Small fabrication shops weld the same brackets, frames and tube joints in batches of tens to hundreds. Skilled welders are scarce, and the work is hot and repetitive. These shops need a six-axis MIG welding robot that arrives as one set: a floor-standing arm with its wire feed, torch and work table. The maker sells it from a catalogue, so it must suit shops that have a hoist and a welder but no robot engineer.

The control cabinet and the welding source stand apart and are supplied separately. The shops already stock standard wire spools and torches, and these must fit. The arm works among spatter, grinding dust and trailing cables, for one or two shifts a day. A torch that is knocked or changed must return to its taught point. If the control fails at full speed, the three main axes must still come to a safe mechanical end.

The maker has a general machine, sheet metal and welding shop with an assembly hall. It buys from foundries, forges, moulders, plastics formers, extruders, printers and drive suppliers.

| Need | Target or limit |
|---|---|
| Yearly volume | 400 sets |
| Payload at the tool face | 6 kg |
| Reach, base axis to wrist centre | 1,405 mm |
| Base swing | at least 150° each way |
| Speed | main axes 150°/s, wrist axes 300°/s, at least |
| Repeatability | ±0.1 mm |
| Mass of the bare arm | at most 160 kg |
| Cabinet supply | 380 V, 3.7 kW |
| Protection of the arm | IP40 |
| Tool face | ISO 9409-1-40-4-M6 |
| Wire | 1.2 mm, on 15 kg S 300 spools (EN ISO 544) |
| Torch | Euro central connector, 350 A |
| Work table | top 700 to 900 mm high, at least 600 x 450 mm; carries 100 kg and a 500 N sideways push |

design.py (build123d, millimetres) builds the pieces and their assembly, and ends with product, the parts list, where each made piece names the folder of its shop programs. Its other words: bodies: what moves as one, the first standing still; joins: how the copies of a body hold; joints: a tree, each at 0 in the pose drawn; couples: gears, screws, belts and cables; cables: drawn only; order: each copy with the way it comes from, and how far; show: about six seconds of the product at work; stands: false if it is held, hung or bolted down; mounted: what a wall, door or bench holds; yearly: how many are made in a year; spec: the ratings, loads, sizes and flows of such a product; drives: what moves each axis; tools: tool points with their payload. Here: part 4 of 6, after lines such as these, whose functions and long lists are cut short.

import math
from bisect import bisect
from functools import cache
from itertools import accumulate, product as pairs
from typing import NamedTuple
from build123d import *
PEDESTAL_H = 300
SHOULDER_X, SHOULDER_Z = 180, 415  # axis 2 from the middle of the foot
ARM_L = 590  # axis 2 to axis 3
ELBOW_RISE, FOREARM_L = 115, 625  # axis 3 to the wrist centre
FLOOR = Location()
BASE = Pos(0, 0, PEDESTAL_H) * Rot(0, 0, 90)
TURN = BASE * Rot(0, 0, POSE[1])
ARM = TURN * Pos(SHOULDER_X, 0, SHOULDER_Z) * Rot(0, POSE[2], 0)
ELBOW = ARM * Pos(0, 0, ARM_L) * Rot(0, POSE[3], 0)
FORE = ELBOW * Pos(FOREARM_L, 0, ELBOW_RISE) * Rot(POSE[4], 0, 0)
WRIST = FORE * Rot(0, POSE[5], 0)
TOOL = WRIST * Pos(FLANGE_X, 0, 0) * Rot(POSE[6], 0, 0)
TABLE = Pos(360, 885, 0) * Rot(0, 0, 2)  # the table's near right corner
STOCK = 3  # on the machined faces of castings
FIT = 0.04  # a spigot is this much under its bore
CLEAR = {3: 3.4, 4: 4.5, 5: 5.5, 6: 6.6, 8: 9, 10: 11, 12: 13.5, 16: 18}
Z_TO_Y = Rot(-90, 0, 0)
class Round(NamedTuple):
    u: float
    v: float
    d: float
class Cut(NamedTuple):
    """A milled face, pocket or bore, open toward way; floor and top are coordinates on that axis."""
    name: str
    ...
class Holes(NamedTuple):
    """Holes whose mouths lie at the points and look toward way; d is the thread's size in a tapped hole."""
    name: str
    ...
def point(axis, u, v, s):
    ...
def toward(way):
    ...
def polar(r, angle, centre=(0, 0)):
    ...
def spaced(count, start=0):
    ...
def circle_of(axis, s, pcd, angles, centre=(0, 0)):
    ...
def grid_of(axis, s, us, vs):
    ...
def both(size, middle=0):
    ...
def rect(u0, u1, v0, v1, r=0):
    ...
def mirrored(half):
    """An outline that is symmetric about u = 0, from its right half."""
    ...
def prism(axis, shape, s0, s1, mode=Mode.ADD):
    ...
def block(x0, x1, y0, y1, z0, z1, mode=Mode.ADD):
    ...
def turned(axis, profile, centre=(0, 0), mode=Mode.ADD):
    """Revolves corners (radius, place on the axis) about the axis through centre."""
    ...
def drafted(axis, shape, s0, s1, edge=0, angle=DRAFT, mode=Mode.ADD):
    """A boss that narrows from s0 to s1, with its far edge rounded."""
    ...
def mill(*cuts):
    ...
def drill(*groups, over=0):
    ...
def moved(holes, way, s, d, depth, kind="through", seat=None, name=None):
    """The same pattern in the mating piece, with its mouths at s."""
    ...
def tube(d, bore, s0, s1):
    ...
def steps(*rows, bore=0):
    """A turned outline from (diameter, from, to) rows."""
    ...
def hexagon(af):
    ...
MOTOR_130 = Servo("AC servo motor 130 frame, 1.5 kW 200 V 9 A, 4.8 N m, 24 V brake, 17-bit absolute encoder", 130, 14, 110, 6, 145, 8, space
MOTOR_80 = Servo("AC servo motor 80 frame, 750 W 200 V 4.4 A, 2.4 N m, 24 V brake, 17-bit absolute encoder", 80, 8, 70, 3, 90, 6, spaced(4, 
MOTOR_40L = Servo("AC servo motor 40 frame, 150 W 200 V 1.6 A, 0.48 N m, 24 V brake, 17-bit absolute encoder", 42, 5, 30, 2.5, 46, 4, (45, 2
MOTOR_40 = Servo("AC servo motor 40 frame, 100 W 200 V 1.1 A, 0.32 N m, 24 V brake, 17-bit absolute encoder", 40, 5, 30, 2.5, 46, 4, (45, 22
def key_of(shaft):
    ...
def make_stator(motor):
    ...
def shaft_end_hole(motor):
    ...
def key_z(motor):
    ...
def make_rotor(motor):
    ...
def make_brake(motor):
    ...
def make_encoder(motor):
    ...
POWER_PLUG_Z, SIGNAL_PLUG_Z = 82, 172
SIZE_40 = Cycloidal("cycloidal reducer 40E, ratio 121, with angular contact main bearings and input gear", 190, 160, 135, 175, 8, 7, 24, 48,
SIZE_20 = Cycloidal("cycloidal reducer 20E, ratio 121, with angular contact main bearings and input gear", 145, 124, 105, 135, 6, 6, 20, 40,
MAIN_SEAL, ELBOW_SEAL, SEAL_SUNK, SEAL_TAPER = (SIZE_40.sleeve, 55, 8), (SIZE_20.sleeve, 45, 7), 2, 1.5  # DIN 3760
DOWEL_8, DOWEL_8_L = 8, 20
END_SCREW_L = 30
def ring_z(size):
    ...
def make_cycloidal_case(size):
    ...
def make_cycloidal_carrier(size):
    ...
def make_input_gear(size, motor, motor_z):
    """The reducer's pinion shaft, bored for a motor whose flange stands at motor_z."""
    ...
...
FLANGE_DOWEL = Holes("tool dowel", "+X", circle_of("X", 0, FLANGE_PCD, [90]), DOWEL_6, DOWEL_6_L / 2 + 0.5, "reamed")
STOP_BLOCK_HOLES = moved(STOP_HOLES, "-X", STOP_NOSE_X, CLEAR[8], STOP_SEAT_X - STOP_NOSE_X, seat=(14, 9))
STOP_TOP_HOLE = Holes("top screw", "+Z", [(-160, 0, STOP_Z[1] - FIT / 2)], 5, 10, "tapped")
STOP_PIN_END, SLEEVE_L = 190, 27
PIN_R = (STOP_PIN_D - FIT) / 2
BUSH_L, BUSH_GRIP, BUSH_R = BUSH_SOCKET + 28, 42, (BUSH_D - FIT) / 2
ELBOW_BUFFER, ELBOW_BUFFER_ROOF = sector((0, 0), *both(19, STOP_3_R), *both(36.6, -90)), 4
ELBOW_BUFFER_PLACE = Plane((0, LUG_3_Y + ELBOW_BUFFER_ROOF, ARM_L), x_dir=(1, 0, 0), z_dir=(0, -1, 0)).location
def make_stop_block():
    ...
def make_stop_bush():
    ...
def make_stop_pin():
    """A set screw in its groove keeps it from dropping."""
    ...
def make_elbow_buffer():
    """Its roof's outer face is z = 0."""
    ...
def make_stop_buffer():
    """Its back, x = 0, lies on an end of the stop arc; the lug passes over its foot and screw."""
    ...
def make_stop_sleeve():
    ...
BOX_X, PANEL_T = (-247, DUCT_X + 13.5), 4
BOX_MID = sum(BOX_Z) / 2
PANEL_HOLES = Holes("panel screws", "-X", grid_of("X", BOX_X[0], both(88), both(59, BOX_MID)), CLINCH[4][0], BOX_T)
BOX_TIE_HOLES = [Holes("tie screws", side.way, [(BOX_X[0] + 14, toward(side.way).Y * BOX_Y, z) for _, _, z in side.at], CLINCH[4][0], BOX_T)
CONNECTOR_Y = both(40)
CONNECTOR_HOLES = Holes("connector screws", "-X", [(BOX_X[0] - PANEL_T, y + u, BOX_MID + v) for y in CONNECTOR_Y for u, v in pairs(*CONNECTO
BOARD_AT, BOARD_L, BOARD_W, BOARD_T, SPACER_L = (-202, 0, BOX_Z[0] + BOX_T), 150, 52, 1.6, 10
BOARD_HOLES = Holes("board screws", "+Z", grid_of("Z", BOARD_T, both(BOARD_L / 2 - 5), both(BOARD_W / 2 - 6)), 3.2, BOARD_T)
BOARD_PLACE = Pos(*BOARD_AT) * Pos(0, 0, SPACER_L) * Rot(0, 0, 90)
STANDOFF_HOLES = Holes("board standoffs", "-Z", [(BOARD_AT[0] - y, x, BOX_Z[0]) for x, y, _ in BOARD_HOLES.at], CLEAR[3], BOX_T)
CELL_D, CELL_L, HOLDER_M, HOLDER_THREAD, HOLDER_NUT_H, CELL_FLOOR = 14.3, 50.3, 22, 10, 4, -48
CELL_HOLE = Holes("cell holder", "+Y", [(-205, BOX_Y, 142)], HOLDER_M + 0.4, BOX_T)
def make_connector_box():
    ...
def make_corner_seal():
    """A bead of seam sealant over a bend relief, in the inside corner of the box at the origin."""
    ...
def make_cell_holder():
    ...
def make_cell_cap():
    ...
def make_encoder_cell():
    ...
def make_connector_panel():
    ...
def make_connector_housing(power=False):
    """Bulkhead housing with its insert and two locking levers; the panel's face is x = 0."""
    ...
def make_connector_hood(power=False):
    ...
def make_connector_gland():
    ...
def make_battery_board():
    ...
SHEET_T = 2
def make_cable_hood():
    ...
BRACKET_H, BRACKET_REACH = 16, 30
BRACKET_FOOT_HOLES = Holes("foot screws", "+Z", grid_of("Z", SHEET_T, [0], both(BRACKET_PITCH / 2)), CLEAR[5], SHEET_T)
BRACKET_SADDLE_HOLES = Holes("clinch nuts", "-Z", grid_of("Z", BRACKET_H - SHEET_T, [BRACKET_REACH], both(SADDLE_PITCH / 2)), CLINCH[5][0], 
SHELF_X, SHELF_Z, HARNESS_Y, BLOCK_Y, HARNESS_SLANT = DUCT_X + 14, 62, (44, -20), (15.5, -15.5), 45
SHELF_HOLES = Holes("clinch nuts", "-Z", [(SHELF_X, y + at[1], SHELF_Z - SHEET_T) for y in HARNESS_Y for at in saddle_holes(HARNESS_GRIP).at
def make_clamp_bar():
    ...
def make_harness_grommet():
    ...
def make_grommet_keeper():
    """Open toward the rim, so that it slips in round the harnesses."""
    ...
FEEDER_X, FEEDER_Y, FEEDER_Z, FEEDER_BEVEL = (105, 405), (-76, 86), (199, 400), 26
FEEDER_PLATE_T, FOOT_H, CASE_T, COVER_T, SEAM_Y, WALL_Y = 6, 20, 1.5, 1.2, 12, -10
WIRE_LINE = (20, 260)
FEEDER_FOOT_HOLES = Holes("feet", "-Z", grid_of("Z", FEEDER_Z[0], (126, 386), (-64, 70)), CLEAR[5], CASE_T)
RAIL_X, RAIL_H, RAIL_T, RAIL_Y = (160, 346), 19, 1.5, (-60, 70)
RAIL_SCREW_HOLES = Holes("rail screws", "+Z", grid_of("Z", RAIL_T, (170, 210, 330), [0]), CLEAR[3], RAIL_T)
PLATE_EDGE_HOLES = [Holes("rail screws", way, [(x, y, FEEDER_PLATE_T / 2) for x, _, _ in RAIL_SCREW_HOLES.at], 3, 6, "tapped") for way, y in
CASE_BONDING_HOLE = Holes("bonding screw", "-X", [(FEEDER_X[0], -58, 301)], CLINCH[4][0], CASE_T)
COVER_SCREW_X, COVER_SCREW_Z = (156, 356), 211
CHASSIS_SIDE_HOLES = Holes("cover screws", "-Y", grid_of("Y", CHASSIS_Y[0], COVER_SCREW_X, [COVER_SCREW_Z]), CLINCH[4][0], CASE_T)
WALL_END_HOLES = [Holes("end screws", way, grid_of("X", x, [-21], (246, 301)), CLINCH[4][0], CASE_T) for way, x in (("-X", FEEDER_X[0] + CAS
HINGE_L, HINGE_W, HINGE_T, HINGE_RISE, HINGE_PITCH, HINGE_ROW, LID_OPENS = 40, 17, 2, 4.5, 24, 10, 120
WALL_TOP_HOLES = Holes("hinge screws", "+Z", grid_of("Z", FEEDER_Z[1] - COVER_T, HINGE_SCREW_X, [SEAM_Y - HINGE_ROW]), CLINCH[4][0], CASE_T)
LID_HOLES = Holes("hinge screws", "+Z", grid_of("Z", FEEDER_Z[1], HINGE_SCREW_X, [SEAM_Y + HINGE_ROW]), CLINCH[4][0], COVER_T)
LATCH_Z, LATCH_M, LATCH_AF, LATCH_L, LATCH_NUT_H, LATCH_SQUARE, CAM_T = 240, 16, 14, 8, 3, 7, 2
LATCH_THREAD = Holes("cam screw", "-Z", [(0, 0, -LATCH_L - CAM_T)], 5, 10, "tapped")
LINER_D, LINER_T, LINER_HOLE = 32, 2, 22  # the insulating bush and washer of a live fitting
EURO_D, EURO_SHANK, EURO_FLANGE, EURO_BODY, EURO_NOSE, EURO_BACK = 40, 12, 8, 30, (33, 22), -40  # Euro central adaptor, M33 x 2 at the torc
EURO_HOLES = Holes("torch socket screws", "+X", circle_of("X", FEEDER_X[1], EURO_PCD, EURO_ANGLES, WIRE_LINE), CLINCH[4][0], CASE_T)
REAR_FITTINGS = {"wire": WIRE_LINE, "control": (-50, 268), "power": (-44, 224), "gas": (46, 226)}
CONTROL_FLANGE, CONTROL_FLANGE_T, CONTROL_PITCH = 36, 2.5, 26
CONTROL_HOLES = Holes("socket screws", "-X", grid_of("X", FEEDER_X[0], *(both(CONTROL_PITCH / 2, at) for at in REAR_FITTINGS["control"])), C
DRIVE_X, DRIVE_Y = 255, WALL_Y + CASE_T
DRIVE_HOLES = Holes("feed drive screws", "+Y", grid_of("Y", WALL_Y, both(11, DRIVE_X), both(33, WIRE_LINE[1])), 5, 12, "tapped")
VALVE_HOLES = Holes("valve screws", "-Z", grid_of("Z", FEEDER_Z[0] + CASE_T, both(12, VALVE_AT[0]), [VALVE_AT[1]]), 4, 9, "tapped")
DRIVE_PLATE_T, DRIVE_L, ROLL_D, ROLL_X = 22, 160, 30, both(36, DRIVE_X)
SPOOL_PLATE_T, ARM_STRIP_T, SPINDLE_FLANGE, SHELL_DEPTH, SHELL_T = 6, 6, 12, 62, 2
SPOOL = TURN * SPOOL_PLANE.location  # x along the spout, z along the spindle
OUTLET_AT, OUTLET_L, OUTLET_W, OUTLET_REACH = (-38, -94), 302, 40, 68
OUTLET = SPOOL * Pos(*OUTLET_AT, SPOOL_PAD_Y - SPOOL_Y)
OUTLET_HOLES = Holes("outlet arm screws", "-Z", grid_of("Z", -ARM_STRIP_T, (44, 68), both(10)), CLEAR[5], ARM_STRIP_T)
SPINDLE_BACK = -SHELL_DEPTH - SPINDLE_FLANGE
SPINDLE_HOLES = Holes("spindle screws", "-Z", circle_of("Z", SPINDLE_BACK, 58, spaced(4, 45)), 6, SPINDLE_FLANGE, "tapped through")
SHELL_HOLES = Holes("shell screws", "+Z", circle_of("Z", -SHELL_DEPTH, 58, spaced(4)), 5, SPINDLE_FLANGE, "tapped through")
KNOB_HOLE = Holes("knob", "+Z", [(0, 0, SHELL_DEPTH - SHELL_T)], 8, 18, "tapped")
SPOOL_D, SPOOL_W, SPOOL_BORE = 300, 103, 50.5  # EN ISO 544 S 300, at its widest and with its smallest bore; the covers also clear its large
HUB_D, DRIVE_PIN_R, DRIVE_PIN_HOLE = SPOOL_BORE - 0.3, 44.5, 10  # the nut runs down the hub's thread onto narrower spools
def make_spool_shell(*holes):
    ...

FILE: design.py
OUTER_SHELL_HOLES = [moved(KNOB_HOLE, "+Z", SHELL_DEPTH, CLEAR[8], SHELL_T)]
INNER_SHELL_HOLES = [moved(SHELL_HOLES, "+Z", SHELL_DEPTH, CLEAR[5], SHELL_T), moved(KNOB_HOLE, "+Z", SHELL_DEPTH, 36, SHELL_T, name="spindle")]


def make_outer_shell():
    return make_spool_shell(*OUTER_SHELL_HOLES)

def make_inner_shell():
    with BuildPart() as shell:
        add(mirror(make_spool_shell(*INNER_SHELL_HOLES), Plane.XY, mode=Mode.PRIVATE))
    return shell.part


HUB_Z = (-SPOOL_W / 2 - 4, SPOOL_W / 2 + 6)


def make_spindle():
    with BuildPart() as spindle:
        turned("Z", steps((76, SPINDLE_BACK, -SHELL_DEPTH), (35, -SHELL_DEPTH, HUB_Z[0] - 0.1), (25, HUB_Z[0] - 0.1, 30), (36, 30, 40), (20, 40, SHELL_DEPTH - SHELL_T)))
        drill(SPINDLE_HOLES, SHELL_HOLES, KNOB_HOLE)
    return spindle.part


def make_spool_hub():
    with BuildPart() as hub:
        r = HUB_D / 2
        turned("Z", [(12.55, HUB_Z[0]), (55, HUB_Z[0]), (55, -SPOOL_W / 2), (r, -SPOOL_W / 2), (r, HUB_Z[1]), (19, HUB_Z[1]), (19, 29.9), (12.55, 29.9)])
        prism("Z", Round(DRIVE_PIN_R, 0, DRIVE_PIN_HOLE - 1), -SPOOL_W / 2, -SPOOL_W / 2 + 12)  # drive pin
    return hub.part


def make_wire_spool():
    with BuildPart() as spool:
        half, r = SPOOL_W / 2, SPOOL_D / 2
        turned("Z", [(SPOOL_BORE / 2, -half), (r, -half, 1.5), (r, 4 - half, 1.5), (r - 10, 4 - half), (r - 10, half - 4), (r, half - 4, 1.5), (r, half, 1.5), (SPOOL_BORE / 2, half)])
        turned("Z", tube(200, 112, 4 - half, half), mode=Mode.SUBTRACT)
        prism("Z", Round(DRIVE_PIN_R, 0, DRIVE_PIN_HOLE), -half, -half + 14, Mode.SUBTRACT)
    return spool.part


def make_knob():
    with BuildPart() as knob:
        turned("Z", [(0, -16), (4, -16), (4, 0), (12, 0), (10, 10), (20, 14), (20, 22, 3), (0, 22)])
        add([prism("Z", Round(*polar(24, a), 14), 10, 22, Mode.PRIVATE) for a in spaced(6)], mode=Mode.SUBTRACT)
    return knob.part


# ---------------------------------------------------------------- Collision sensor, bracket and torch, in the tool's frame
SENSOR_X, SENSOR_D = (16, 50, 76, 92), 60  # faces of adapter, body, boot and stub
SENSOR_ADAPTER_OUTSIDE = [(FLANGE_RECESS / 2 - 0.5, -4), ((FLANGE_RECESS - FIT) / 2, -3.5), ((FLANGE_RECESS - FIT) / 2, 0), (SENSOR_D / 2 - 1, 0), (SENSOR_D / 2, 1), (SENSOR_D / 2, SENSOR_X[0] - 0.5), (SENSOR_D / 2 - 0.5, SENSOR_X[0])]
SENSOR_ADAPTER_INSIDE = [(6, -4), (6, SENSOR_X[0] - 3), (10, SENSOR_X[0] - 3), (10, SENSOR_X[0] - 0.5), (10.5, SENSOR_X[0])]
SENSOR_HOLES = Holes("sensor screws", "+X", circle_of("X", SENSOR_X[0], 50, spaced(4, 15)), 4, 11, "tapped")
SENSOR_ADAPTER_HOLES = [moved(FLANGE_TOOL_HOLES, "+X", SENSOR_X[0], CLEAR[6], SENSOR_X[0], seat=(11, 7)), SENSOR_HOLES, FLANGE_DOWEL._replace(way="-X")]
STUB_HOLES = Holes("arm screws", "+X", grid_of("X", SENSOR_X[3], [0], both(8)), 5, 14, "tapped")
TORCH_Z, TORCH_D, HOLDER_Z, TORCH_ARM_W, TORCH_FOOT_T = 80, 38, 46, 30, 14
TORCH_ARM = [(SENSOR_X[3], -26, 2), (SENSOR_X[3] + TORCH_FOOT_T, -26, 2), (SENSOR_X[3] + TORCH_FOOT_T, 42, 5.5), (132, 16, 4), (164, 16, 3), (168, HOLDER_Z), (SENSOR_X[3], HOLDER_Z, 6)]
HOLDER_X = (110, 168)
HOLDER = mirrored([(18, HOLDER_Z), (26, TORCH_Z - 16, 20), (26, TORCH_Z + 20, 14), (11, TORCH_Z + 24, 5.5), (11, TORCH_Z + 40, 3)])
HOLDER_HOLES = Holes("holder screws", "-Z", grid_of("Z", HOLDER_Z, (140, 156), [0]), 6, TORCH_Z - HOLDER_Z - TORCH_D / 2 + 0.5, "tapped through")
SLIT = 2.5
PINCH_HOLES = Holes("pinch screws", "+Y", grid_of("Y", 11, both(16, sum(HOLDER_X) / 2), [TORCH_Z + 33]), 5, 11 - SLIT / 2, "tapped through")
PINCH_CLEAR = moved(PINCH_HOLES, "-Y", -11, CLEAR[5], 11 - SLIT / 2)
# Two dowels in each joint of the bracket and a keyed ring on the torch keep the tool point when the torch is knocked or changed
STUB_DOWELS = Holes("stub dowels", "+X", grid_of("X", SENSOR_X[3], both(9), [0]), DOWEL_4, DOWEL_4_L / 2 + 0.5, "reamed")
HOLDER_DOWELS = Holes("holder dowels", "-Z", [(124, -9, HOLDER_Z), (162, 9, HOLDER_Z)], DOWEL_4, DOWEL_4_L / 2 + 0.5, "reamed")
TORCH_ARM_DOWELS = [STUB_DOWELS._replace(way="-X"), HOLDER_DOWELS._replace(way="+Z")]
TORCH_KEY_W, TORCH_KEY_H, TORCH_KEY_L = 5, 4, 7
KEYWAY = Cut("keyway", "-X", rect(*both(TORCH_KEY_W / 2), *both(TORCH_KEY_H + 2.5, TORCH_Z - TORCH_D / 2), 2), HOLDER_X[0] + TORCH_KEY_L + 1, HOLDER_X[0], fit=True)
HOLDER_CUTS = [Cut("torch bore", "+X", Round(0, TORCH_Z, TORCH_D), HOLDER_X[0] - 0.5, HOLDER_X[1], fit=True, lead=HOLDER_X[1]), Cut("slit", "+Z", rect(HOLDER_X[0] - 3, HOLDER_X[1] + 3, *both(SLIT / 2)), TORCH_Z + TORCH_D / 2 - 1, TORCH_Z + 40)]
# The ring is clamped on the torch's body behind the holder: its key sets the turn, and its face the depth. TORCH_D bores both to the torch
TORCH_RING_X = (HOLDER_X[0] - 12, HOLDER_X[0])
TORCH_RING = mirrored([(26, TORCH_Z - 27, 20), *HOLDER[2:5]])  # with the holder's ears
TORCH_RING_CUTS = [Cut("torch bore", "+X", Round(0, TORCH_Z, TORCH_D), TORCH_RING_X[0] - 0.5, TORCH_RING_X[1] + TORCH_KEY_L + 1, fit=True),
                   Cut("slit", "+Z", rect(TORCH_RING_X[0] - 3, TORCH_RING_X[1] + 3, *both(SLIT / 2)), TORCH_Z + TORCH_D / 2 - 1, TORCH_Z + 40)]
TORCH_RING_HOLES = PINCH_HOLES._replace(name="ring screw", at=[(sum(TORCH_RING_X) / 2, 11, TORCH_Z + 33)])
TORCH_RING_CLEAR = moved(TORCH_RING_HOLES, "-Y", -11, CLEAR[5], 11 - SLIT / 2)
TORCH_ARM_HOLES = [moved(STUB_HOLES, "+X", SENSOR_X[3] + TORCH_FOOT_T, CLEAR[5], TORCH_FOOT_T), moved(HOLDER_HOLES, "+Z", HOLDER_Z, CLEAR[6], HOLDER_Z - 16)]
TORCH_X, NECK_D, NECK_BEND, NECK_R, NECK_RUN, NOZZLE_L, NECK_ROLL = (38, 62, 176), 17, 35, 200, (16, 46), 108, -22
TORCH = TOOL * Pos(0, 0, TORCH_Z) * Rot(NECK_ROLL, 0, 0)
BEND_END = polar(NECK_R, 90 - NECK_BEND, (TORCH_X[2] + NECK_RUN[0], -NECK_R))
NOZZLE = TORCH * Pos(point("Y", *polar(NECK_RUN[1], -NECK_BEND, BEND_END), 0)) * Rot(0, 90 + NECK_BEND, 0)


def make_sensor_adapter():
    with BuildPart() as adapter:
        turned("X", SENSOR_ADAPTER_OUTSIDE + SENSOR_ADAPTER_INSIDE[::-1])
        drill(*SENSOR_ADAPTER_HOLES)
    return adapter.part


def make_sensor_body():
    with BuildPart() as body:
        turned("X", steps((20 - FIT, SENSOR_X[0] - 2.5, SENSOR_X[0]), (SENSOR_D + 2, *SENSOR_X[:2])))
        drill(moved(SENSOR_HOLES, "+X", SENSOR_X[1], CLEAR[4], SENSOR_X[1] - SENSOR_X[0], seat=(8, 7)))
    return body.part


def make_sensor_switch():
    """The switch housing and its button, on the body's -z side."""
    r = SENSOR_D / 2 + 1
    with BuildPart() as switch:
        drafted("Z", rect(SENSOR_X[0] + 6, SENSOR_X[1] - 1, *both(14), 4), 6 - r, -r - 5, edge=2)
        drafted("Z", rect(*both(3, SENSOR_X[0] + 20), *both(8), 2.5), -r - 5, -r - 6.5)
        turned("X", steps((2 * r, *SENSOR_X[:2])), mode=Mode.SUBTRACT)
    return switch.part


def make_sensor_boot():
    with BuildPart() as boot:
        turned("X", [(0, SENSOR_X[1]), (SENSOR_D / 2 + 1.5, SENSOR_X[1]), (SENSOR_D / 2 + 1.5, SENSOR_X[1] + 12, 4), (17, SENSOR_X[2], 3), (0, SENSOR_X[2])])
        drill(moved(SENSOR_HOLES, "+X", SENSOR_X[2], 8, SENSOR_X[2] - SENSOR_X[1]))
    return boot.part


def make_sensor_stub():
    with BuildPart() as stub:
        turned("X", steps((26, *SENSOR_X[2:])))
        drill(STUB_HOLES._replace(kind="tapped through"), STUB_DOWELS)
    return stub.part


def make_torch_arm():
    with BuildPart() as arm:
        prism("Y", TORCH_ARM, *both(TORCH_ARM_W / 2))
        drill(*TORCH_ARM_HOLES, *TORCH_ARM_DOWELS)
    return arm.part


def make_torch_holder():
    with BuildPart() as holder:
        prism("X", HOLDER, *HOLDER_X)
        mill(*HOLDER_CUTS, KEYWAY)
        drill(HOLDER_HOLES, HOLDER_DOWELS, PINCH_HOLES, PINCH_CLEAR)
    return holder.part


def make_torch_ring():
    """Its key stands in the holder's keyway."""
    with BuildPart() as ring:
        prism("X", TORCH_RING, *TORCH_RING_X)
        block(TORCH_RING_X[1] - 1, TORCH_RING_X[1] + TORCH_KEY_L, *both((TORCH_KEY_W - FIT) / 2), TORCH_Z - TORCH_D / 2 - TORCH_KEY_H, TORCH_Z - TORCH_D / 2 + 1)
        mill(*TORCH_RING_CUTS)
        drill(TORCH_RING_HOLES, TORCH_RING_CLEAR)
    return ring.part


def make_torch_body():
    with BuildPart() as body:
        turned("X", steps((TORCH_D + 2, TORCH_X[1], HOLDER_X[0] - 16), (TORCH_D - 0.02, HOLDER_X[0] - 16, HOLDER_X[1]), (26, HOLDER_X[1], TORCH_X[2])))
    return body.part


def make_torch_collar():
    with BuildPart() as collar:
        turned("X", [(0, TORCH_X[0]), (21, TORCH_X[0], 2), (21, TORCH_X[1]), (0, TORCH_X[1])])
    return collar.part


def make_torch_neck():
    with BuildPart() as neck:
        with BuildLine(Plane.XZ):
            start = Line((TORCH_X[2], 0), (TORCH_X[2] + NECK_RUN[0], 0))
            bend = JernArc(start @ 1, (1, 0), NECK_R, -NECK_BEND)
            Line(bend @ 1, polar(NECK_RUN[1], -NECK_BEND, BEND_END))
        with BuildSketch(Plane.YZ.offset(TORCH_X[2])):
            Circle(NECK_D / 2)
            Circle(2.5, mode=Mode.SUBTRACT)
        sweep()
    return neck.part


def make_nozzle():
    """Gas nozzle on its holder, with the diffuser and contact tip inside."""
    with BuildPart() as nozzle:
        turned("Z", [(2.5, 0), (9.5, 0), (9.5, 28), (8.5, 28), (8.5, 34), (10, 34), (10, 56), (11, 56), (11, NOZZLE_L - 16), (10, NOZZLE_L), (8.5, NOZZLE_L), (9, NOZZLE_L - 16), (9, 76), (5, 76), (4, NOZZLE_L - 8), (2.5, NOZZLE_L - 2), (0.7, NOZZLE_L - 2), (0.7, 70), (2.5, 70)])
    return nozzle.part


# ---------------------------------------------------------------- Pedestal and table
PLATE, PLATE_T, COLUMN, COLUMN_T = 450, 20, (376, 240), 10
TOP_PLATE_T = PLATE_T - 1  # faced after welding
COLUMN_H = PEDESTAL_H - PLATE_T - TOP_PLATE_T
PLATE_OUTLINE = rect(*both(PLATE / 2), *both(PLATE / 2), 3)
ANCHOR_HOLES = Holes("anchors", "+Z", grid_of("Z", PLATE_T, both(200), both(200)), 14, PLATE_T)
ROBOT_HOLES = moved(FOOT_HOLES, "+Z", TOP_PLATE_T, 16, TOP_PLATE_T, "tapped through")
ROBOT_DOWELS = moved(FOOT_PIN_HOLES._replace(at=FOOT_PIN_HOLES.at[::3]), "+Z", TOP_PLATE_T, DOWEL_8, DOWEL_8_L / 2 + 0.5, "reamed")  # on one diagonal
# Through these two a hand reaches the grease outlet and the carrier screws of axis 1.
HATCH, HAND_HOLE = Round(0, 0, 130), rect(*both(100), 50, 210, 25)
COLUMN_FACE, COLUMN_SIDE = (rect(*both(w / 2), 0, COLUMN_H) for w in (COLUMN[0], COLUMN[1] - 2 * COLUMN_T))


def make_foot_plate():
    return make_plate("Z", PLATE_OUTLINE, PLATE_T, (ANCHOR_HOLES, ANCHOR_HOLES.d))


def make_top_plate():
    with BuildPart() as plate:
        add(make_plate("Z", PLATE_OUTLINE, TOP_PLATE_T, windows=[HATCH]))
        drill(ROBOT_HOLES, ROBOT_DOWELS)
    return plate.part


def make_column_face():
    return make_plate("Z", COLUMN_FACE, COLUMN_T)


def make_column_back():
    return make_plate("Z", COLUMN_FACE, COLUMN_T, windows=[HAND_HOLE])


def make_column_side():
    return make_plate("Z", COLUMN_SIDE, COLUMN_T)


TABLE_L, TABLE_W, TABLE_H, TUBE, TUBE_WALL, TUBE_R, PAD_T, TOP_T = 775, 575, 780, 80, 4, 6, PLATE_T, 8
LEG_L, CROSS_L = TABLE_H - TUBE - PAD_T, TABLE_W - 2 * TUBE
LEG_X, LEG_Y = (TUBE / 2 - TABLE_L, -TUBE / 2), (TUBE / 2, TABLE_W - TUBE / 2)
CHANNEL, BRACE_Z = (100, 50, 6), 164
WORK, WORK_AT = (60, 80, 3, 615), (-557, 330)
FENCE, FENCE_AT = (50, 5, 190), (-738, 200)
PAD_OUTLINE = rect(*both(52), -105, 48, 4)
PAD_HOLE = Holes("anchor", "+Z", [(0, -72, PAD_T)], 14, PAD_T)
TOP_OUTLINE = rect(-TABLE_L + 35, -43, 22, TABLE_W - 22, 3)
FENCE_HOLES = Holes("stop screws", "-Y", grid_of("Y", 0, (58, 112), [34]), 10, FENCE[1], "tapped through")


def make_tube(w, h, wall, length):
    """Rolled hollow section along x."""
    with BuildPart() as section_:
        prism("X", rect(*both(w / 2), *both(h / 2), TUBE_R), 0, length)
        prism("X", rect(*both(w / 2 - wall), *both(h / 2 - wall), TUBE_R - wall), 0, length, Mode.SUBTRACT)
    return section_.part


def make_table_leg():
    return make_tube(TUBE, TUBE, TUBE_WALL, LEG_L)


def make_long_rail():
    return make_tube(TUBE, TUBE, TUBE_WALL, TABLE_L)


def make_cross_rail():
    return make_tube(TUBE, TUBE, TUBE_WALL, CROSS_L)


def make_work_tube():
    return make_tube(*WORK)


def make_brace():
    """Channel along x, with its back on z = 0."""
    w, h, wall = CHANNEL
    with BuildPart() as brace:
        prism("X", rect(*both(w / 2), 0, h), 0, CROSS_L)
        prism("X", rect(*both(w / 2 - wall), wall, h), 0, CROSS_L, Mode.SUBTRACT)
    return brace.part


def make_fence():
    leg, wall, length = FENCE
    with BuildPart() as fence:
        prism("X", [(0, 0), (leg, 0), (leg, wall), (wall, wall), (wall, leg), (0, leg)], 0, length)
        drill(FENCE_HOLES)
    return fence.part


def make_table_pad():
    return make_plate("Z", PAD_OUTLINE, PAD_T, (PAD_HOLE, PAD_HOLE.d))


def make_table_top():
    return make_plate("Z", TOP_OUTLINE, TOP_T)


ANCHOR_L = 45


def make_floor_screw():
    """What stands of a concrete screw above the floor."""
    with BuildPart() as screw:
        turned("Z", steps((12, 0, PAD_T), (22, PAD_T, PAD_T + 2)))
        prism("Z", hexagon(15), PAD_T + 2, PAD_T + 10)
    return screw.part


def make_anchor():
    """What stands of a floor anchor above the floor."""
    with BuildPart() as anchor:
        turned("Z", [(0, 0), (6, 0), (6, ANCHOR_L - 8), (4.5, ANCHOR_L - 6), (4.5, ANCHOR_L), (0, ANCHOR_L)])
    return anchor.part


# ---------------------------------------------------------------- Places
def facing(frame, at, way, x=None):
    """In frame, a place at the point whose z looks that way."""
    return frame * (Plane(at, x_dir=toward(x), z_dir=toward(way)) if x else Plane(at, z_dir=toward(way))).location


def at_holes(frame, holes, lift=0):
    return [facing(frame, Vector(at) + toward(holes.way) * lift, holes.way) for at in holes.at]


AXIS_4_FRAME = ELBOW * Pos(0, 0, ELBOW_RISE)
CASE_AT = {1: TURN * Pos(0, 0, CARRIER_1_Z), 2: TURN * Pos(SHOULDER_X, CARRIER_2_Y, SHOULDER_Z) * Z_TO_Y, 3: ELBOW * Pos(0, CARRIER_3_Y, 0) * Z_TO_Y,
           4: facing(AXIS_4_FRAME, (WAVE_4_X, 0, 0), "-X", "+Z"), 5: facing(FORE, (0, WAVE_5_Y, 0), "+Y", "+X"), 6: facing(WRIST, (WAVE_6_X, 0, 0), "-X", "+Z")}
OUTPUT_AT = {1: BASE * Pos(0, 0, CARRIER_1_Z), 2: ARM * Pos(0, CARRIER_2_Y, 0) * Z_TO_Y, 3: ARM * Pos(0, CARRIER_3_Y, ARM_L) * Z_TO_Y,
             4: facing(FORE, (SHAFT_X, 0, 0), "-X", "+Z"), 5: facing(WRIST, (0, WAVE_5_Y, 0), "+Y", "+X"), 6: facing(TOOL, (FLANGE_BACK, 0, 0), "-X", "+Z")}
MOTOR_AT = {1: TURN * Pos(0, 0, MOTOR_1_Z), 2: facing(TURN, (SHOULDER_X, MOTOR_2_Y, SHOULDER_Z), "+Y", "+Z"), 3: facing(ELBOW, (0, MOTOR_3_Y, 0), "+Y", "+Z"),
            4: facing(AXIS_4_FRAME, (MOTOR_4_X, 0, 0), "-X", "-Y"), 5: facing(FORE, (MOTOR_5_X, FORK_FLOOR, 0), "-Y", "+X"), 6: facing(WRIST, (MOTOR_6_X, 0, 0), "-X", "-Z")}
MOTORS = {1: MOTOR_130, 2: MOTOR_130, 3: MOTOR_80, 4: MOTOR_40L, 5: MOTOR_40, 6: MOTOR_40}
REDUCERS = {1: SIZE_40, 2: SIZE_40, 3: SIZE_20, 4: WAVE_20, 5: WAVE_17, 6: WAVE_17}
MOTOR_GAP = {1: MOTOR_1_Z - CARRIER_1_Z, 2: MOTOR_2_Y - CARRIER_2_Y, 3: MOTOR_3_Y - CARRIER_3_Y}  # from the output face
INPUT_AT = {k: MOTOR_AT[k] * Pos(0, 0, -(MOTOR_GAP.get(k) or REDUCERS[k].length + ADAPTER_T)) for k in (1, 2, 3, 4, 6)} | {5: CASE_AT[5]}
PULLEY_AT = {"motor": facing(FORE, (MOTOR_5_X, PULLEY_Y, 0), "+Y", "+X"), "wrist": facing(FORE, (0, PULLEY_Y, 0), "+Y", "+X")}
PLUG_AT = {(k, kind): MOTOR_AT[k] * Pos(-reach, 0, z) * Rot(turn, 0, 0) for k, turns in ((1, (0, -12)), (2, (-90, -45)))
           for (kind, reach, z), turn in zip((("power", MOTOR_130.frame / 2, POWER_PLUG_Z), ("signal", MOTOR_130.cap / 2, SIGNAL_PLUG_Z)), turns)}
BRACKET_AT = [facing(ARM, (0, ARM_FLOOR_2, BRACKET_Z[0]), "-Y", "+Z"), facing(ARM, (0, ARM_FLOOR_3, BRACKET_Z[1]), "-Y", "-Z"), facing(ELBOW, (ELBOW_BRACKET_X, ELBOW_RIB_Y - 2, 0), "+Y", "+X")]
SADDLE_AT = [*(at * Pos(BRACKET_REACH, 0, BRACKET_H) for at in BRACKET_AT), *(facing(ARM, (0, SADDLE_PAD_Y, z), "-Y", "+Z") for z in SADDLE_Z)]
HARNESS_SADDLE_AT = [BASE * Pos(SHELF_X, y, SHELF_Z) for y in HARNESS_Y]
EARTH_AT = facing(BASE, EARTH_HOLE.at[0], "-X", "+Z")
EARTH_LUG_AT = EARTH_AT * Pos(0, 0, EARTH_WASHER[2])
STOP_PIN_AT, STOP_BUSH_AT = TURN * Pos(STOP_PIN_R, 0, 0), at_holes(ELBOW, STOP_3_HOLE)[0]
BUFFER_AT = [facing(TURN, at, "-Y", "+X") * Rot(0, 0, end + side * 90) * Pos(-BUFFER_SCREW, 0, 0) for at, side, end in zip(BUFFER_HOLES.at, (-1, 1), STOP_ARC_ENDS)]
LEAD_SADDLE_AT = facing(FORE, (LEAD_SADDLE_X, -FORK_FLOOR, 0), "-Y", "+X")
TOP_PLATE_AT = Pos(0, 0, PEDESTAL_H - TOP_PLATE_T) * Rot(0, 0, 90)
CELL_HOLDER_AT = at_holes(BASE, CELL_HOLE)[0]
CORNER_AT = [BASE * Pos(BOX_X[0] + BOX_T, y, z) * Rot(turn, 0, 0) for (y, z, _), turn in zip(rect(*both(BOX_Y - BOX_T), BOX_Z[0] + BOX_T, BOX_Z[1] - BOX_T), spaced(4))]
CONNECTOR_AT = [BASE * Pos(BOX_X[0] - PANEL_T, y, BOX_MID) for y in CONNECTOR_Y]
SEAT_AT = {**{name: facing(ELBOW, (FEEDER_X[0], *at), "-X", "+Z") for name, at in REAR_FITTINGS.items()}, "torch": facing(ELBOW, (FEEDER_X[1], *WIRE_LINE), "+X", "+Z"),
           "spool": facing(OUTLET, (OUTLET_L + ARM_STRIP_T, 0, OUTLET_REACH), "+X")}
NUTTED, LINED, THIN_NUT_H = {"wire": CASE_T, "power": CASE_T, "gas": CASE_T, "spool": ARM_STRIP_T}, ("power", "spool"), 8  # the wall that each nut clamps; the live fittings
FITTING_AT = {name: at * Pos(0, 0, LINER_T * (name in LINED)) for name, at in SEAT_AT.items()}
FITTING_NUT_AT = [SEAT_AT[name] * Pos(0, 0, -THIN_NUT_H - wall - LINER_T * (name in LINED)) for name, wall in NUTTED.items()]
RAIL_AT = [facing(ELBOW, (0, y, ELBOW_TOP + FEEDER_PLATE_T / 2), holes.way, "+X") for y, holes in zip(RAIL_Y, PLATE_EDGE_HOLES)]
HINGE_AT = [ELBOW * Pos(x, SEAM_Y, FEEDER_Z[1] + HINGE_RISE) for x in COVER_SCREW_X]
LATCH_AT = facing(ELBOW, (DRIVE_X, FEEDER_Y[1], LATCH_Z), "+Y", "+Z")
PAD_AT = [TABLE * Pos(x, y, 0) * Rot(0, 0, 180 * (y > TUBE)) for x, y in pairs(LEG_X, LEG_Y)]
WASHER_12, WASHER_16 = (24, 13, 2.5), (30, 17, 3)
FENCE_PLACE = TABLE * Pos(*FENCE_AT, TABLE_H + TOP_T)


def behind(frame, *groups):
    """On the far side of the sheet that the holes pass through."""
    return [at * Rot(180, 0, 0) for holes in groups for at in at_holes(frame, holes, -holes.depth)]


# Clinch nuts by the sheet that holds them: thread, body, places.
CLINCH_NUTS = {
    **{f"Conduit bracket-{k + 1}": (5, body, at_holes(BRACKET_AT[k], BRACKET_SADDLE_HOLES)) for k, body in enumerate(("arm", "arm", "elbow"))},
    "Clamp bar-1": (5, "ground", at_holes(BASE, SHELF_HOLES)),
    "Connector box-1": (4, "ground", behind(BASE, PANEL_HOLES, *BOX_TIE_HOLES)),
    "Feeder chassis-1": (4, "elbow", behind(ELBOW, CHASSIS_SIDE_HOLES, CONTROL_HOLES, EURO_HOLES, CASE_BONDING_HOLE)),
    "Feeder wall-1": (4, "elbow", behind(ELBOW, *WALL_END_HOLES, WALL_TOP_HOLES)),
    "Feeder lid-1": (4, "lid", behind(ELBOW, LID_HOLES)),
}


def half_sunk(frame, holes, length):
    return at_holes(frame, holes, -length / 2)[0]


def diamond_place(frame, holes, length):
    """Half sunk in the last hole, with x along the line from the first hole, or from the spigot on the frame's axis."""
    at, way = Vector(holes.at[-1]), toward(holes.way)
    centre = Vector(holes.at[0]) if len(holes.at) > 1 else way * at.dot(way)
    return frame * Plane(at - way * (length / 2), x_dir=at - centre, z_dir=way).location


def key_place(frame, shaft, z):
    return frame * Pos(shaft / 2 - key_of(shaft).in_shaft, 0, z)


KEY_AT = {k: key_place(MOTOR_AT[k], motor.shaft, key_z(motor)) for k, motor in MOTORS.items()}


def set_screw(frame, hole, length):
    """Its tip stands on an 8 mm shaft, a quarter turn from the key."""
    return facing(frame, (0, WAVE_SHAFT / 2 + length, hole.at[0][2]), "+Y")


# Screws by where they go: standard, thread, length, body, places.
# Cap screws are grade 12.9; every screw is fitted with thread locker, the strong kind on the rotors.
CAP, BUTTON, GRUB = "ISO4762", "ISO7380", "ISO4026"
SCREWS = {
    "foot": (CAP, 16, 40, "ground", at_holes(BASE, FOOT_HOLES, WASHER_16[2] - STOCK)),
    "fence": (CAP, 10, 16, "ground", at_holes(FENCE_PLACE, FENCE_HOLES)[:1]),
    "carrier 1": (CAP, 12, 40, "ground", at_holes(BASE, POST_SEATS, -POST_SEATS.depth)),
    "outlet 1": (GRUB, 10, 10, "ground", at_holes(BASE, moved(BASE_PLUG, "-Z", CARRIER_1_Z - 24, 10, 10))),
    "stop block": (CAP, 8, 40, "ground", at_holes(BASE, STOP_BLOCK_HOLES, -STOP_BLOCK_HOLES.seat[1])),
    "stop top": (BUTTON, 5, 8, "ground", at_holes(BASE, STOP_TOP_HOLE)),
    "bonding": (BUTTON, 5, 8, "ground", at_holes(BASE, BONDING_HOLE)),
    "box right": (CAP, 5, 10, "ground", at_holes(BASE, BOX_SIDE_HOLES[0], BOX_T)),
    "box left": (CAP, 5, 10, "ground", at_holes(BASE, BOX_SIDE_HOLES[1], BOX_T)),
    **{f"box ties {k}": (CAP, 4, 8, "ground", at_holes(BASE, BOX_TIE_HOLES[k])) for k in (0, 1)},
    "clamp bar": (CAP, 5, 10, "ground", at_holes(BASE, CLAMP_BAR_HOLES, SHEET_T)),
    "harness saddles": (CAP, 5, 8, "ground", [place for at in HARNESS_SADDLE_AT for place in at_holes(at, saddle_holes(HARNESS_GRIP))]),
    "earth": (CAP, 5, 8, "ground", [EARTH_LUG_AT * Pos(0, 0, LUG_T)]),
    "panel": (CAP, 4, 8, "ground", at_holes(BASE, PANEL_HOLES, PANEL_T)),
    "connectors": (CAP, 4, 8, "ground", at_holes(BASE, CONNECTOR_HOLES, 4)),
    "board": (BUTTON, 3, 6, "ground", at_holes(BASE * BOARD_PLACE, BOARD_HOLES)),
    "standoffs": (BUTTON, 3, 6, "ground", at_holes(BASE, STANDOFF_HOLES)),

    "case 1": (CAP, 8, 40, "turntable", at_holes(TURN, CASE_1_HOLES, SIZE_40.flange_to - SIZE_40.flange_from)),
    "case 2": (CAP, 8, 40, "turntable", at_holes(TURN, CASE_2_HOLES, SIZE_40.flange_to - SIZE_40.flange_from)),
    "stop 1": (GRUB, 6, 16, "turntable", [facing(STOP_PIN_AT, (0, PIN_R - 1.5 + 16, STOP_GROOVE_Z), "+Y")]),
    "buffers": (BUTTON, 5, 10, "turntable", at_holes(TURN, BUFFER_HOLES, BUFFER_FOOT[1])),
    "keeper": (CAP, 5, 8, "turntable", at_holes(TURN, KEEPER_HOLES, SHEET_T)),
    "inlet 1": (GRUB, 10, 10, "turntable", at_holes(TURN, TURNTABLE_PLUGS[0], -1)),
    "inlet 2": (GRUB, 10, 10, "turntable", at_holes(TURN, TURNTABLE_PLUGS[1], -1)),
    "motor 1": (CAP, 8, 30, "turntable", at_holes(TURN, MOTOR_1_HOLES, MOTOR_130.flange)),
    "motor 2": (CAP, 8, 30, "turntable", at_holes(TURN, MOTOR_2_HOLES, MOTOR_130.flange)),
    "hood": (CAP, 5, 10, "turntable", at_holes(TURN, HOOD_HOLES, SHEET_T)),
    "spool plate": (CAP, 8, 16, "turntable", at_holes(TURN, SPOOL_PAD_HOLES, SPOOL_PLATE_T)),
    "outlet arm": (CAP, 5, 12, "turntable", at_holes(OUTLET, OUTLET_HOLES)),
    "spindle": (CAP, 6, 14, "turntable", at_holes(SPOOL, SPINDLE_HOLES, SPOOL_PLATE_T)),
    "shell": (BUTTON, 5, 10, "turntable", at_holes(SPOOL, SHELL_HOLES, SHELL_T)),
    **{f"gear {k}": (CAP, 6, END_SCREW_L, f"rotor {k}", at_holes(MOTOR_AT[k], shaft_end_hole(MOTORS[k]), END_SCREW_L - 12)) for k in (1, 2, 3)},
    "carrier 2": (CAP, 12, 55, "arm", at_holes(ARM, moved(CARRIER_2_HOLES, "-Y", ARM_FLOOR_2, 0, 0))),
    "carrier 3": (CAP, 10, 50, "arm", at_holes(ARM, moved(CARRIER_3_HOLES, "-Y", ARM_FLOOR_3, 0, 0))),
    "elbow buffer": (BUTTON, 5, 10, "arm", at_holes(ARM, LUG_3_HOLES, ELBOW_BUFFER_ROOF)),
    "outlet 2": (GRUB, 10, 10, "arm", at_holes(ARM, ARM_PLUGS[0])),
    "outlet 3": (CAP, 10, 12, "arm", at_holes(ARM, ARM_PLUGS[1])),
    **{f"bracket {k + 1}": (CAP, 5, 10, body, at_holes(BRACKET_AT[k], BRACKET_FOOT_HOLES)) for k, body in enumerate(("arm", "arm", "elbow"))},
    **{f"saddle {k + 1}": (CAP, 5, 8, body, at_holes(SADDLE_AT[k], saddle_holes(SADDLE_BORE))) for k, body in enumerate(("arm", "arm", "elbow"))},
    **{f"saddle {k + 1}": (CAP, 5, 10, "arm", at_holes(SADDLE_AT[k], saddle_holes(SADDLE_BORE))) for k in (3, 4)},
    "case 3": (CAP, 6, 35, "elbow", at_holes(ELBOW, CASE_3_HOLES, SIZE_20.flange_to - SIZE_20.flange_from)),
    "stop 3": (CAP, 8, 55, "elbow", at_holes(ELBOW, STOP_3_HOLE, BUSH_GRIP)),
    "inlet 3": (GRUB, 6, 8, "elbow", at_holes(ELBOW, ELBOW_PLUG, -0.5)),
    "motor 3": (CAP, 6, 20, "elbow", at_holes(ELBOW, MOTOR_3_HOLES, MOTOR_80.flange)),
    "case 4": (CAP, 3, 35, "elbow", at_holes(ELBOW, CASE_4_HOLES, WAVE_20.length - WAVE_20.front)),
    "motor 4": (CAP, 4, 10, "elbow", at_holes(AXIS_4_FRAME, CUP_MOTOR_HOLES, MOTOR_40L.flange)),
    "cup": (CAP, 5, 30, "elbow", at_holes(AXIS_4_FRAME, CUP_SCREW_HOLES, -CUP_SCREW_HOLES.seat[1])),
    "elbow cover": (BUTTON, 4, 8, "elbow", at_holes(ELBOW, ELBOW_COVER_HOLES, TOP_COVER_T)),
    "feeder plate": (CAP, 8, 20, "elbow", at_holes(ELBOW, FEEDER_PAD_HOLES, FEEDER_PLATE_T)),
    "feet below": (CAP, 5, 12, "elbow", at_holes(ELBOW, FEEDER_FOOT_HOLES, FOOT_H + FEEDER_PLATE_T)),
    **{f"rail {k}": (BUTTON, 3, 6, "elbow", at_holes(RAIL_AT[k], RAIL_SCREW_HOLES)) for k in (0, 1)},
    "case bonding": (BUTTON, 4, 6, "elbow", at_holes(ELBOW, CASE_BONDING_HOLE)),
    "feet above": (BUTTON, 5, 8, "elbow", at_holes(ELBOW, moved(FEEDER_FOOT_HOLES, "+Z", FEEDER_Z[0] + CASE_T, 0, 0))),
    "feed drive": (CAP, 5, 35, "elbow", at_holes(ELBOW, DRIVE_HOLES, CASE_T + DRIVE_PLATE_T)),
    "valve": (BUTTON, 4, 8, "elbow", at_holes(ELBOW, VALVE_HOLES, CASE_T)),
    "control socket": (BUTTON, 4, 6, "elbow", at_holes(ELBOW, CONTROL_HOLES, CONTROL_FLANGE_T)),
    "torch socket": (CAP, 4, 12, "elbow", at_holes(ELBOW, EURO_HOLES, EURO_FLANGE)),
    **{f"wall {k}": (BUTTON, 4, 6, "elbow", at_holes(ELBOW, WALL_END_HOLES[k], CASE_T)) for k in (0, 1)},
    "feeder side": (BUTTON, 4, 6, "elbow", at_holes(ELBOW, CHASSIS_SIDE_HOLES, COVER_T)),
    "fixed leaves": (BUTTON, 4, 8, "elbow", at_holes(ELBOW, WALL_TOP_HOLES, COVER_T + HINGE_T)),
    "moving leaves": (BUTTON, 4, 6, "lid", at_holes(ELBOW, LID_HOLES, HINGE_T)),
    "latch cam": (BUTTON, 5, 8, "latch", at_holes(LATCH_AT, LATCH_THREAD)),
    **{f"wave {k}": (GRUB, 3, 4, f"rotor {k}", [set_screw(INPUT_AT[k], wave_set_hole(REDUCERS[k]), 4)]) for k in (4, 6)},
    "output 4": (CAP, 5, 16, "forearm", at_holes(FORE, moved(SHAFT_WAVE_HOLES, "+X", SHAFT_X + SHAFT_FLOOR, 0, 0))),
    "neck": (CAP, 4, 20, "forearm", at_holes(FORE, SHAFT_NECK_HOLES, NECK_SEAT_X - SHAFT_END)),
    "fork": (CAP, 5, 25, "forearm", at_holes(FORE, FORK_NECK_HOLES, NECK_FLANGE)),
    "case 5": (CAP, 3, 25, "forearm", at_holes(FORE, FORK_CASE_HOLES, WAVE_17.length + LID_T - WAVE_17.front)),
    "lead saddle": (CAP, 5, 8, "forearm", at_holes(LEAD_SADDLE_AT, saddle_holes(LEAD_GRIP))),
    "journal": (CAP, 4, 12, "forearm", at_holes(FORE, JOURNAL_SCREW_HOLES)),
    "motor 5": (CAP, 4, 10, "forearm", at_holes(FORE * Pos(0, FORK_FLOOR, 0), MOTOR_5_HOLES, MOTOR_40.flange)),
    "motor plate": (CAP, 4, 12, "forearm", at_holes(FORE, MOTOR_PLATE_HOLES, MOTOR_PLATE_T)),
    **{f"side cover {k}": (BUTTON, 4, 12, "forearm", at_holes(FORE, SIDE_COVER_HOLES[k], GASKET_GAP + SIDE_COVER_T)) for k in (0, 1)},
    "top cover": (BUTTON, 3, 8, "forearm", at_holes(FORE, TOP_COVER_HOLES, TOP_COVER_T)),
    "fork plug": (GRUB, 6, 8, "forearm", at_holes(FORE, FORK_PLUG, -FORK_PLUG.seat[1])),
    "motor pulley": (GRUB, 3, 6, "rotor 5", [set_screw(PULLEY_AT["motor"], pulley_set_hole(MOTOR_PULLEY), 6)]),
    "wrist pulley": (GRUB, 3, 6, "input 5", [set_screw(PULLEY_AT["wrist"], pulley_set_hole(WRIST_PULLEY), 6)]),
    "output 5": (CAP, 3, 12, "wrist", at_holes(WRIST, WRIST_WAVE_SEATS, -WRIST_WAVE_SEATS.depth)),
    "motor 6": (CAP, 4, 10, "wrist", at_holes(WRIST, ADAPTER_HOLES[1], MOTOR_40.flange)),
    "case 6": (CAP, 3, 35, "wrist", at_holes(WRIST, WRIST_CASE_HOLES, ADAPTER_T + WAVE_17.length - WAVE_17.front)),
    "wrist cap": (BUTTON, 3, 10, "wrist", at_holes(WRIST, WRIST_CAP_HOLES, WRIST_CAP_T)),
    "flange": (CAP, 3, 12, "tool", at_holes(TOOL, FLANGE_WAVE_HOLES, -7)),
    "sensor adapter": (CAP, 6, 16, "tool", at_holes(TOOL, SENSOR_ADAPTER_HOLES[0], -7)),
    "sensor": (CAP, 4, 35, "tool", at_holes(TOOL, SENSOR_HOLES, SENSOR_X[1] - SENSOR_X[0] - 7)),
    "torch arm": (CAP, 5, 25, "tool", at_holes(TOOL, TORCH_ARM_HOLES[0])),
    "holder": (CAP, 6, 40, "tool", at_holes(TOOL, HOLDER_HOLES, TORCH_ARM_HOLES[1].depth)),
    "pinch": (CAP, 5, 20, "tool", at_holes(TOOL, PINCH_CLEAR)),
    "torch ring": (CAP, 5, 20, "tool", at_holes(TOOL, TORCH_RING_CLEAR)),
}
# The carrier screws sit on hardened washers and take their full preload, 70 kN on M12 and 50 kN on M10; a bead of flange sealant round each hole keeps the grease in.
# The lightly loaded screws whose holes open into a grease room sit on bonded seals.
HARD_WASHERS = {where: SCREWS[where][1:2] + SCREWS[where][3:] for where in ("carrier 1", "carrier 2", "carrier 3")}
BONDED_SEALS = {where: SCREWS[where][1:2] + SCREWS[where][3:] for where in ("outlet 3", "gear 1", "gear 2", "gear 3")}
UNDER_HEADS = {"Hardened washer": HARD_WASHERS, "Bonded seal": BONDED_SEALS}
for table, sizes in ((HARD_WASHERS, HARD_WASHER), (BONDED_SEALS, BONDED)):
    for where, (m, _, places) in table.items():
        SCREWS[where] = (*SCREWS[where][:4], [at * Pos(0, 0, sizes[m][-1]) for at in places])
SCREW_WORD = {CAP: "Screw", BUTTON: "Button screw", GRUB: "Set screw"}


def screw_name(standard, m, length):
    return f"{SCREW_WORD[standard]} M{m}x{length}"


def screws(*size):
    return [at * make_screw(*size) for row in SCREWS.values() if row[:3] == size for at in row[4]]


def named(piece, *numbers):
    return [f"{piece}-{k}" for k in numbers or (1,)]


def screw_copies(where):
    size, first = SCREWS[where][:3], 1
    for key, row in SCREWS.items():
        if key == where:
            return named(screw_name(*size), *range(first, first + len(row[4])))
        first += len(row[4]) * (row[:3] == size)


def places_in(table, m):
    return [at for size, _, places in table.values() if size == m for at in places]


def share_of(table, piece, where):
    """The names of one row's copies in a table of thread, body and places."""
    m, _, places = table[where]
    first = 1 + len(places_in({key: table[key] for key in list(table)[:list(table).index(where)]}, m))
    return named(f"{piece} M{m}", *range(first, first + len(places)))


def copies(piece, places):
    return [at * piece for at in places]


def motors(make, *axes):
    return copies(make(MOTORS[axes[0]]), [MOTOR_AT[k] for k in axes])


if __name__ == "__main__":
    assembly = Compound(children=[
        FLOOR * make_foot_plate(),  # Foot plate-1
        facing(FLOOR, (0, COLUMN_T - COLUMN[1] / 2, PLATE_T), "-Y", "+X") * make_column_face(),  # Column face-1
        facing(FLOOR, (0, COLUMN[1] / 2, PLATE_T), "-Y", "+X") * make_column_back(),  # Column back-1
        *copies(make_column_side(), [facing(FLOOR, (x - COLUMN_T / 2, 0, PLATE_T), "+X", "+Y") for x in both((COLUMN[0] - COLUMN_T) / 2)]),  # Column side
        TOP_PLATE_AT * make_top_plate(),  # Top plate-1
        half_sunk(TOP_PLATE_AT, ROBOT_DOWELS, DOWEL_8_L) * make_pin(DOWEL_8, DOWEL_8_L),  # Foot dowel-1
        diamond_place(TOP_PLATE_AT, ROBOT_DOWELS, DOWEL_8_L) * make_diamond_pin(DOWEL_8, DOWEL_8_L),  # Foot diamond pin-1
        *copies(make_table_pad(), PAD_AT),  # Table pad
        *copies(make_table_leg(), [TABLE * Pos(x, y, PAD_T) * Rot(0, -90, 0) for x, y in pairs(LEG_X, LEG_Y)]),  # Table leg
        *copies(make_long_rail(), [TABLE * Pos(-TABLE_L, y, TABLE_H - TUBE / 2) for y in LEG_Y]),  # Long rail
        *copies(make_cross_rail(), [TABLE * Pos(x, TUBE, TABLE_H - TUBE / 2) * Rot(0, 0, 90) for x in LEG_X]),  # Cross rail
        *copies(make_brace(), [facing(TABLE, (x, TUBE, BRACE_Z), way, "+Y") for x, way in ((8 - TABLE_L, "+X"), (-8, "-X"))]),  # Brace
        TABLE * Pos(0, 0, TABLE_H) * make_table_top(),  # Table top-1
        FENCE_PLACE * make_fence(),  # Fence-1
        behind(FENCE_PLACE, FENCE_HOLES)[0] * make_nut(10, 16, 8.4),  # Nut M10-1
        TABLE * Pos(*WORK_AT, TABLE_H + TOP_T + WORK[1] / 2) * make_work_tube(),  # Work tube-1
        *copies(make_anchor(), at_holes(FLOOR, ANCHOR_HOLES, -PLATE_T)),  # Anchor
        *copies(make_ring(*WASHER_12), at_holes(FLOOR, ANCHOR_HOLES)),  # Washer M12
        *copies(make_nut(12, 18, 10.8), at_holes(FLOOR, ANCHOR_HOLES, WASHER_12[2])),  # Nut M12
        *copies(make_floor_screw(), [at_holes(at, PAD_HOLE, -PAD_T)[0] for at in PAD_AT]),  # Floor screw
        BASE * make_base(),  # Base-1
        *copies(make_ring(*WASHER_16), at_holes(BASE, FOOT_HOLES, -STOCK)),  # Washer M16
        BASE * make_stop_block(),  # Stop block-1
        BASE * make_connector_box(),  # Connector box-1
        BASE * Pos(BOX_X[0] - PANEL_T, 0, 0) * make_connector_panel(),  # Connector panel-1
        CONNECTOR_AT[0] * make_connector_housing(),  # Connector housing-1
        CONNECTOR_AT[0] * make_connector_hood(),  # Connector hood-1
        CONNECTOR_AT[0] * make_connector_gland(),  # Connector gland-1
        CONNECTOR_AT[1] * make_connector_housing(power=True),  # Power connector housing-1
        CONNECTOR_AT[1] * make_connector_hood(power=True),  # Power connector hood-1
        CONNECTOR_AT[1] * make_connector_gland(),  # Power connector gland-1
        *copies(make_corner_seal(), CORNER_AT),  # Corner sealant
        CELL_HOLDER_AT * make_cell_holder(),  # Cell holder-1
        CELL_HOLDER_AT * Pos(0, 0, -BOX_T - HOLDER_NUT_H) * make_nut(HOLDER_M, 27, HOLDER_NUT_H),  # Holder nut-1
        CELL_HOLDER_AT * Pos(0, 0, CELL_FLOOR) * make_encoder_cell(),  # Encoder cell-1
        CELL_HOLDER_AT * make_cell_cap(),  # Cell holder cap-1
        *copies(make_nut(3, 5.5, SPACER_L), [BASE * Pos(at) * Pos(0, 0, BOX_T) for at in STANDOFF_HOLES.at]),  # Standoff
        BASE * BOARD_PLACE * make_battery_board(),  # Battery board-1
        TURN * make_turntable(),  # Turntable-1
        TURN * make_cable_hood(),  # Cable hood-1
        EARTH_AT * make_ring(*EARTH_WASHER),  # Earth lock washer-1
        EARTH_LUG_AT * make_earth_lug(),  # Earth lug-1
        BASE * make_clamp_bar(),  # Clamp bar-1
        *copies(make_saddle(HARNESS_GRIP), HARNESS_SADDLE_AT),  # Harness saddle
        TURN * Pos(SLOT_X, 0, RIM_Z) * make_harness_grommet(),  # Harness grommet-1
        TURN * Pos(0, 0, RIM_Z - SHEET_T) * make_grommet_keeper(),  # Grommet keeper-1
        STOP_PIN_AT * make_stop_pin(),  # Stop pin-1
        STOP_PIN_AT * Pos(0, 0, STOP_PIN_END + 1) * make_stop_sleeve(),  # Stop sleeve-1
        STOP_BUSH_AT * make_stop_bush(),  # Stop bush-1
        ARM * ELBOW_BUFFER_PLACE * make_elbow_buffer(),  # Elbow buffer-1
        *copies(make_stop_buffer(), BUFFER_AT),  # Stop buffer
        *copies(make_cycloidal_case(SIZE_40), [CASE_AT[1], CASE_AT[2]]),  # Main reducer case

        *copies(make_cycloidal_carrier(SIZE_40), [OUTPUT_AT[1], OUTPUT_AT[2]]),  # Main reducer carrier
        *copies(make_o_ring(SIZE_40.body - 3), [CASE_AT[k] * Pos(0, 0, ring_z(SIZE_40)) for k in (1, 2)]),  # Main case O-ring
        *copies(make_o_ring(SIZE_40.face_ring), [OUTPUT_AT[k] * Pos(0, 0, 0.75) for k in (1, 2)]),  # Main carrier O-ring
        INPUT_AT[1] * make_input_gear(SIZE_40, MOTOR_130, MOTOR_GAP[1]),  # Input gear 1-1
        INPUT_AT[2] * make_input_gear(SIZE_40, MOTOR_130, MOTOR_GAP[2]),  # Input gear 2-1
        *copies(make_oil_seal(*MAIN_SEAL), [facing(TURN, (0, 0, SEAL_1_Z + MAIN_SEAL[2]), "-Z"), facing(TURN, (SHOULDER_X, SEAL_2_Y + MAIN_SEAL[2], SHOULDER_Z), "-Y")]),  # Main input seal
        *motors(make_stator, 1, 2),  # Main motor stator
        *motors(make_rotor, 1, 2),  # Main motor rotor
        *motors(make_brake, 1, 2),  # Main motor brake
        *motors(make_encoder, 1, 2),  # Main motor encoder
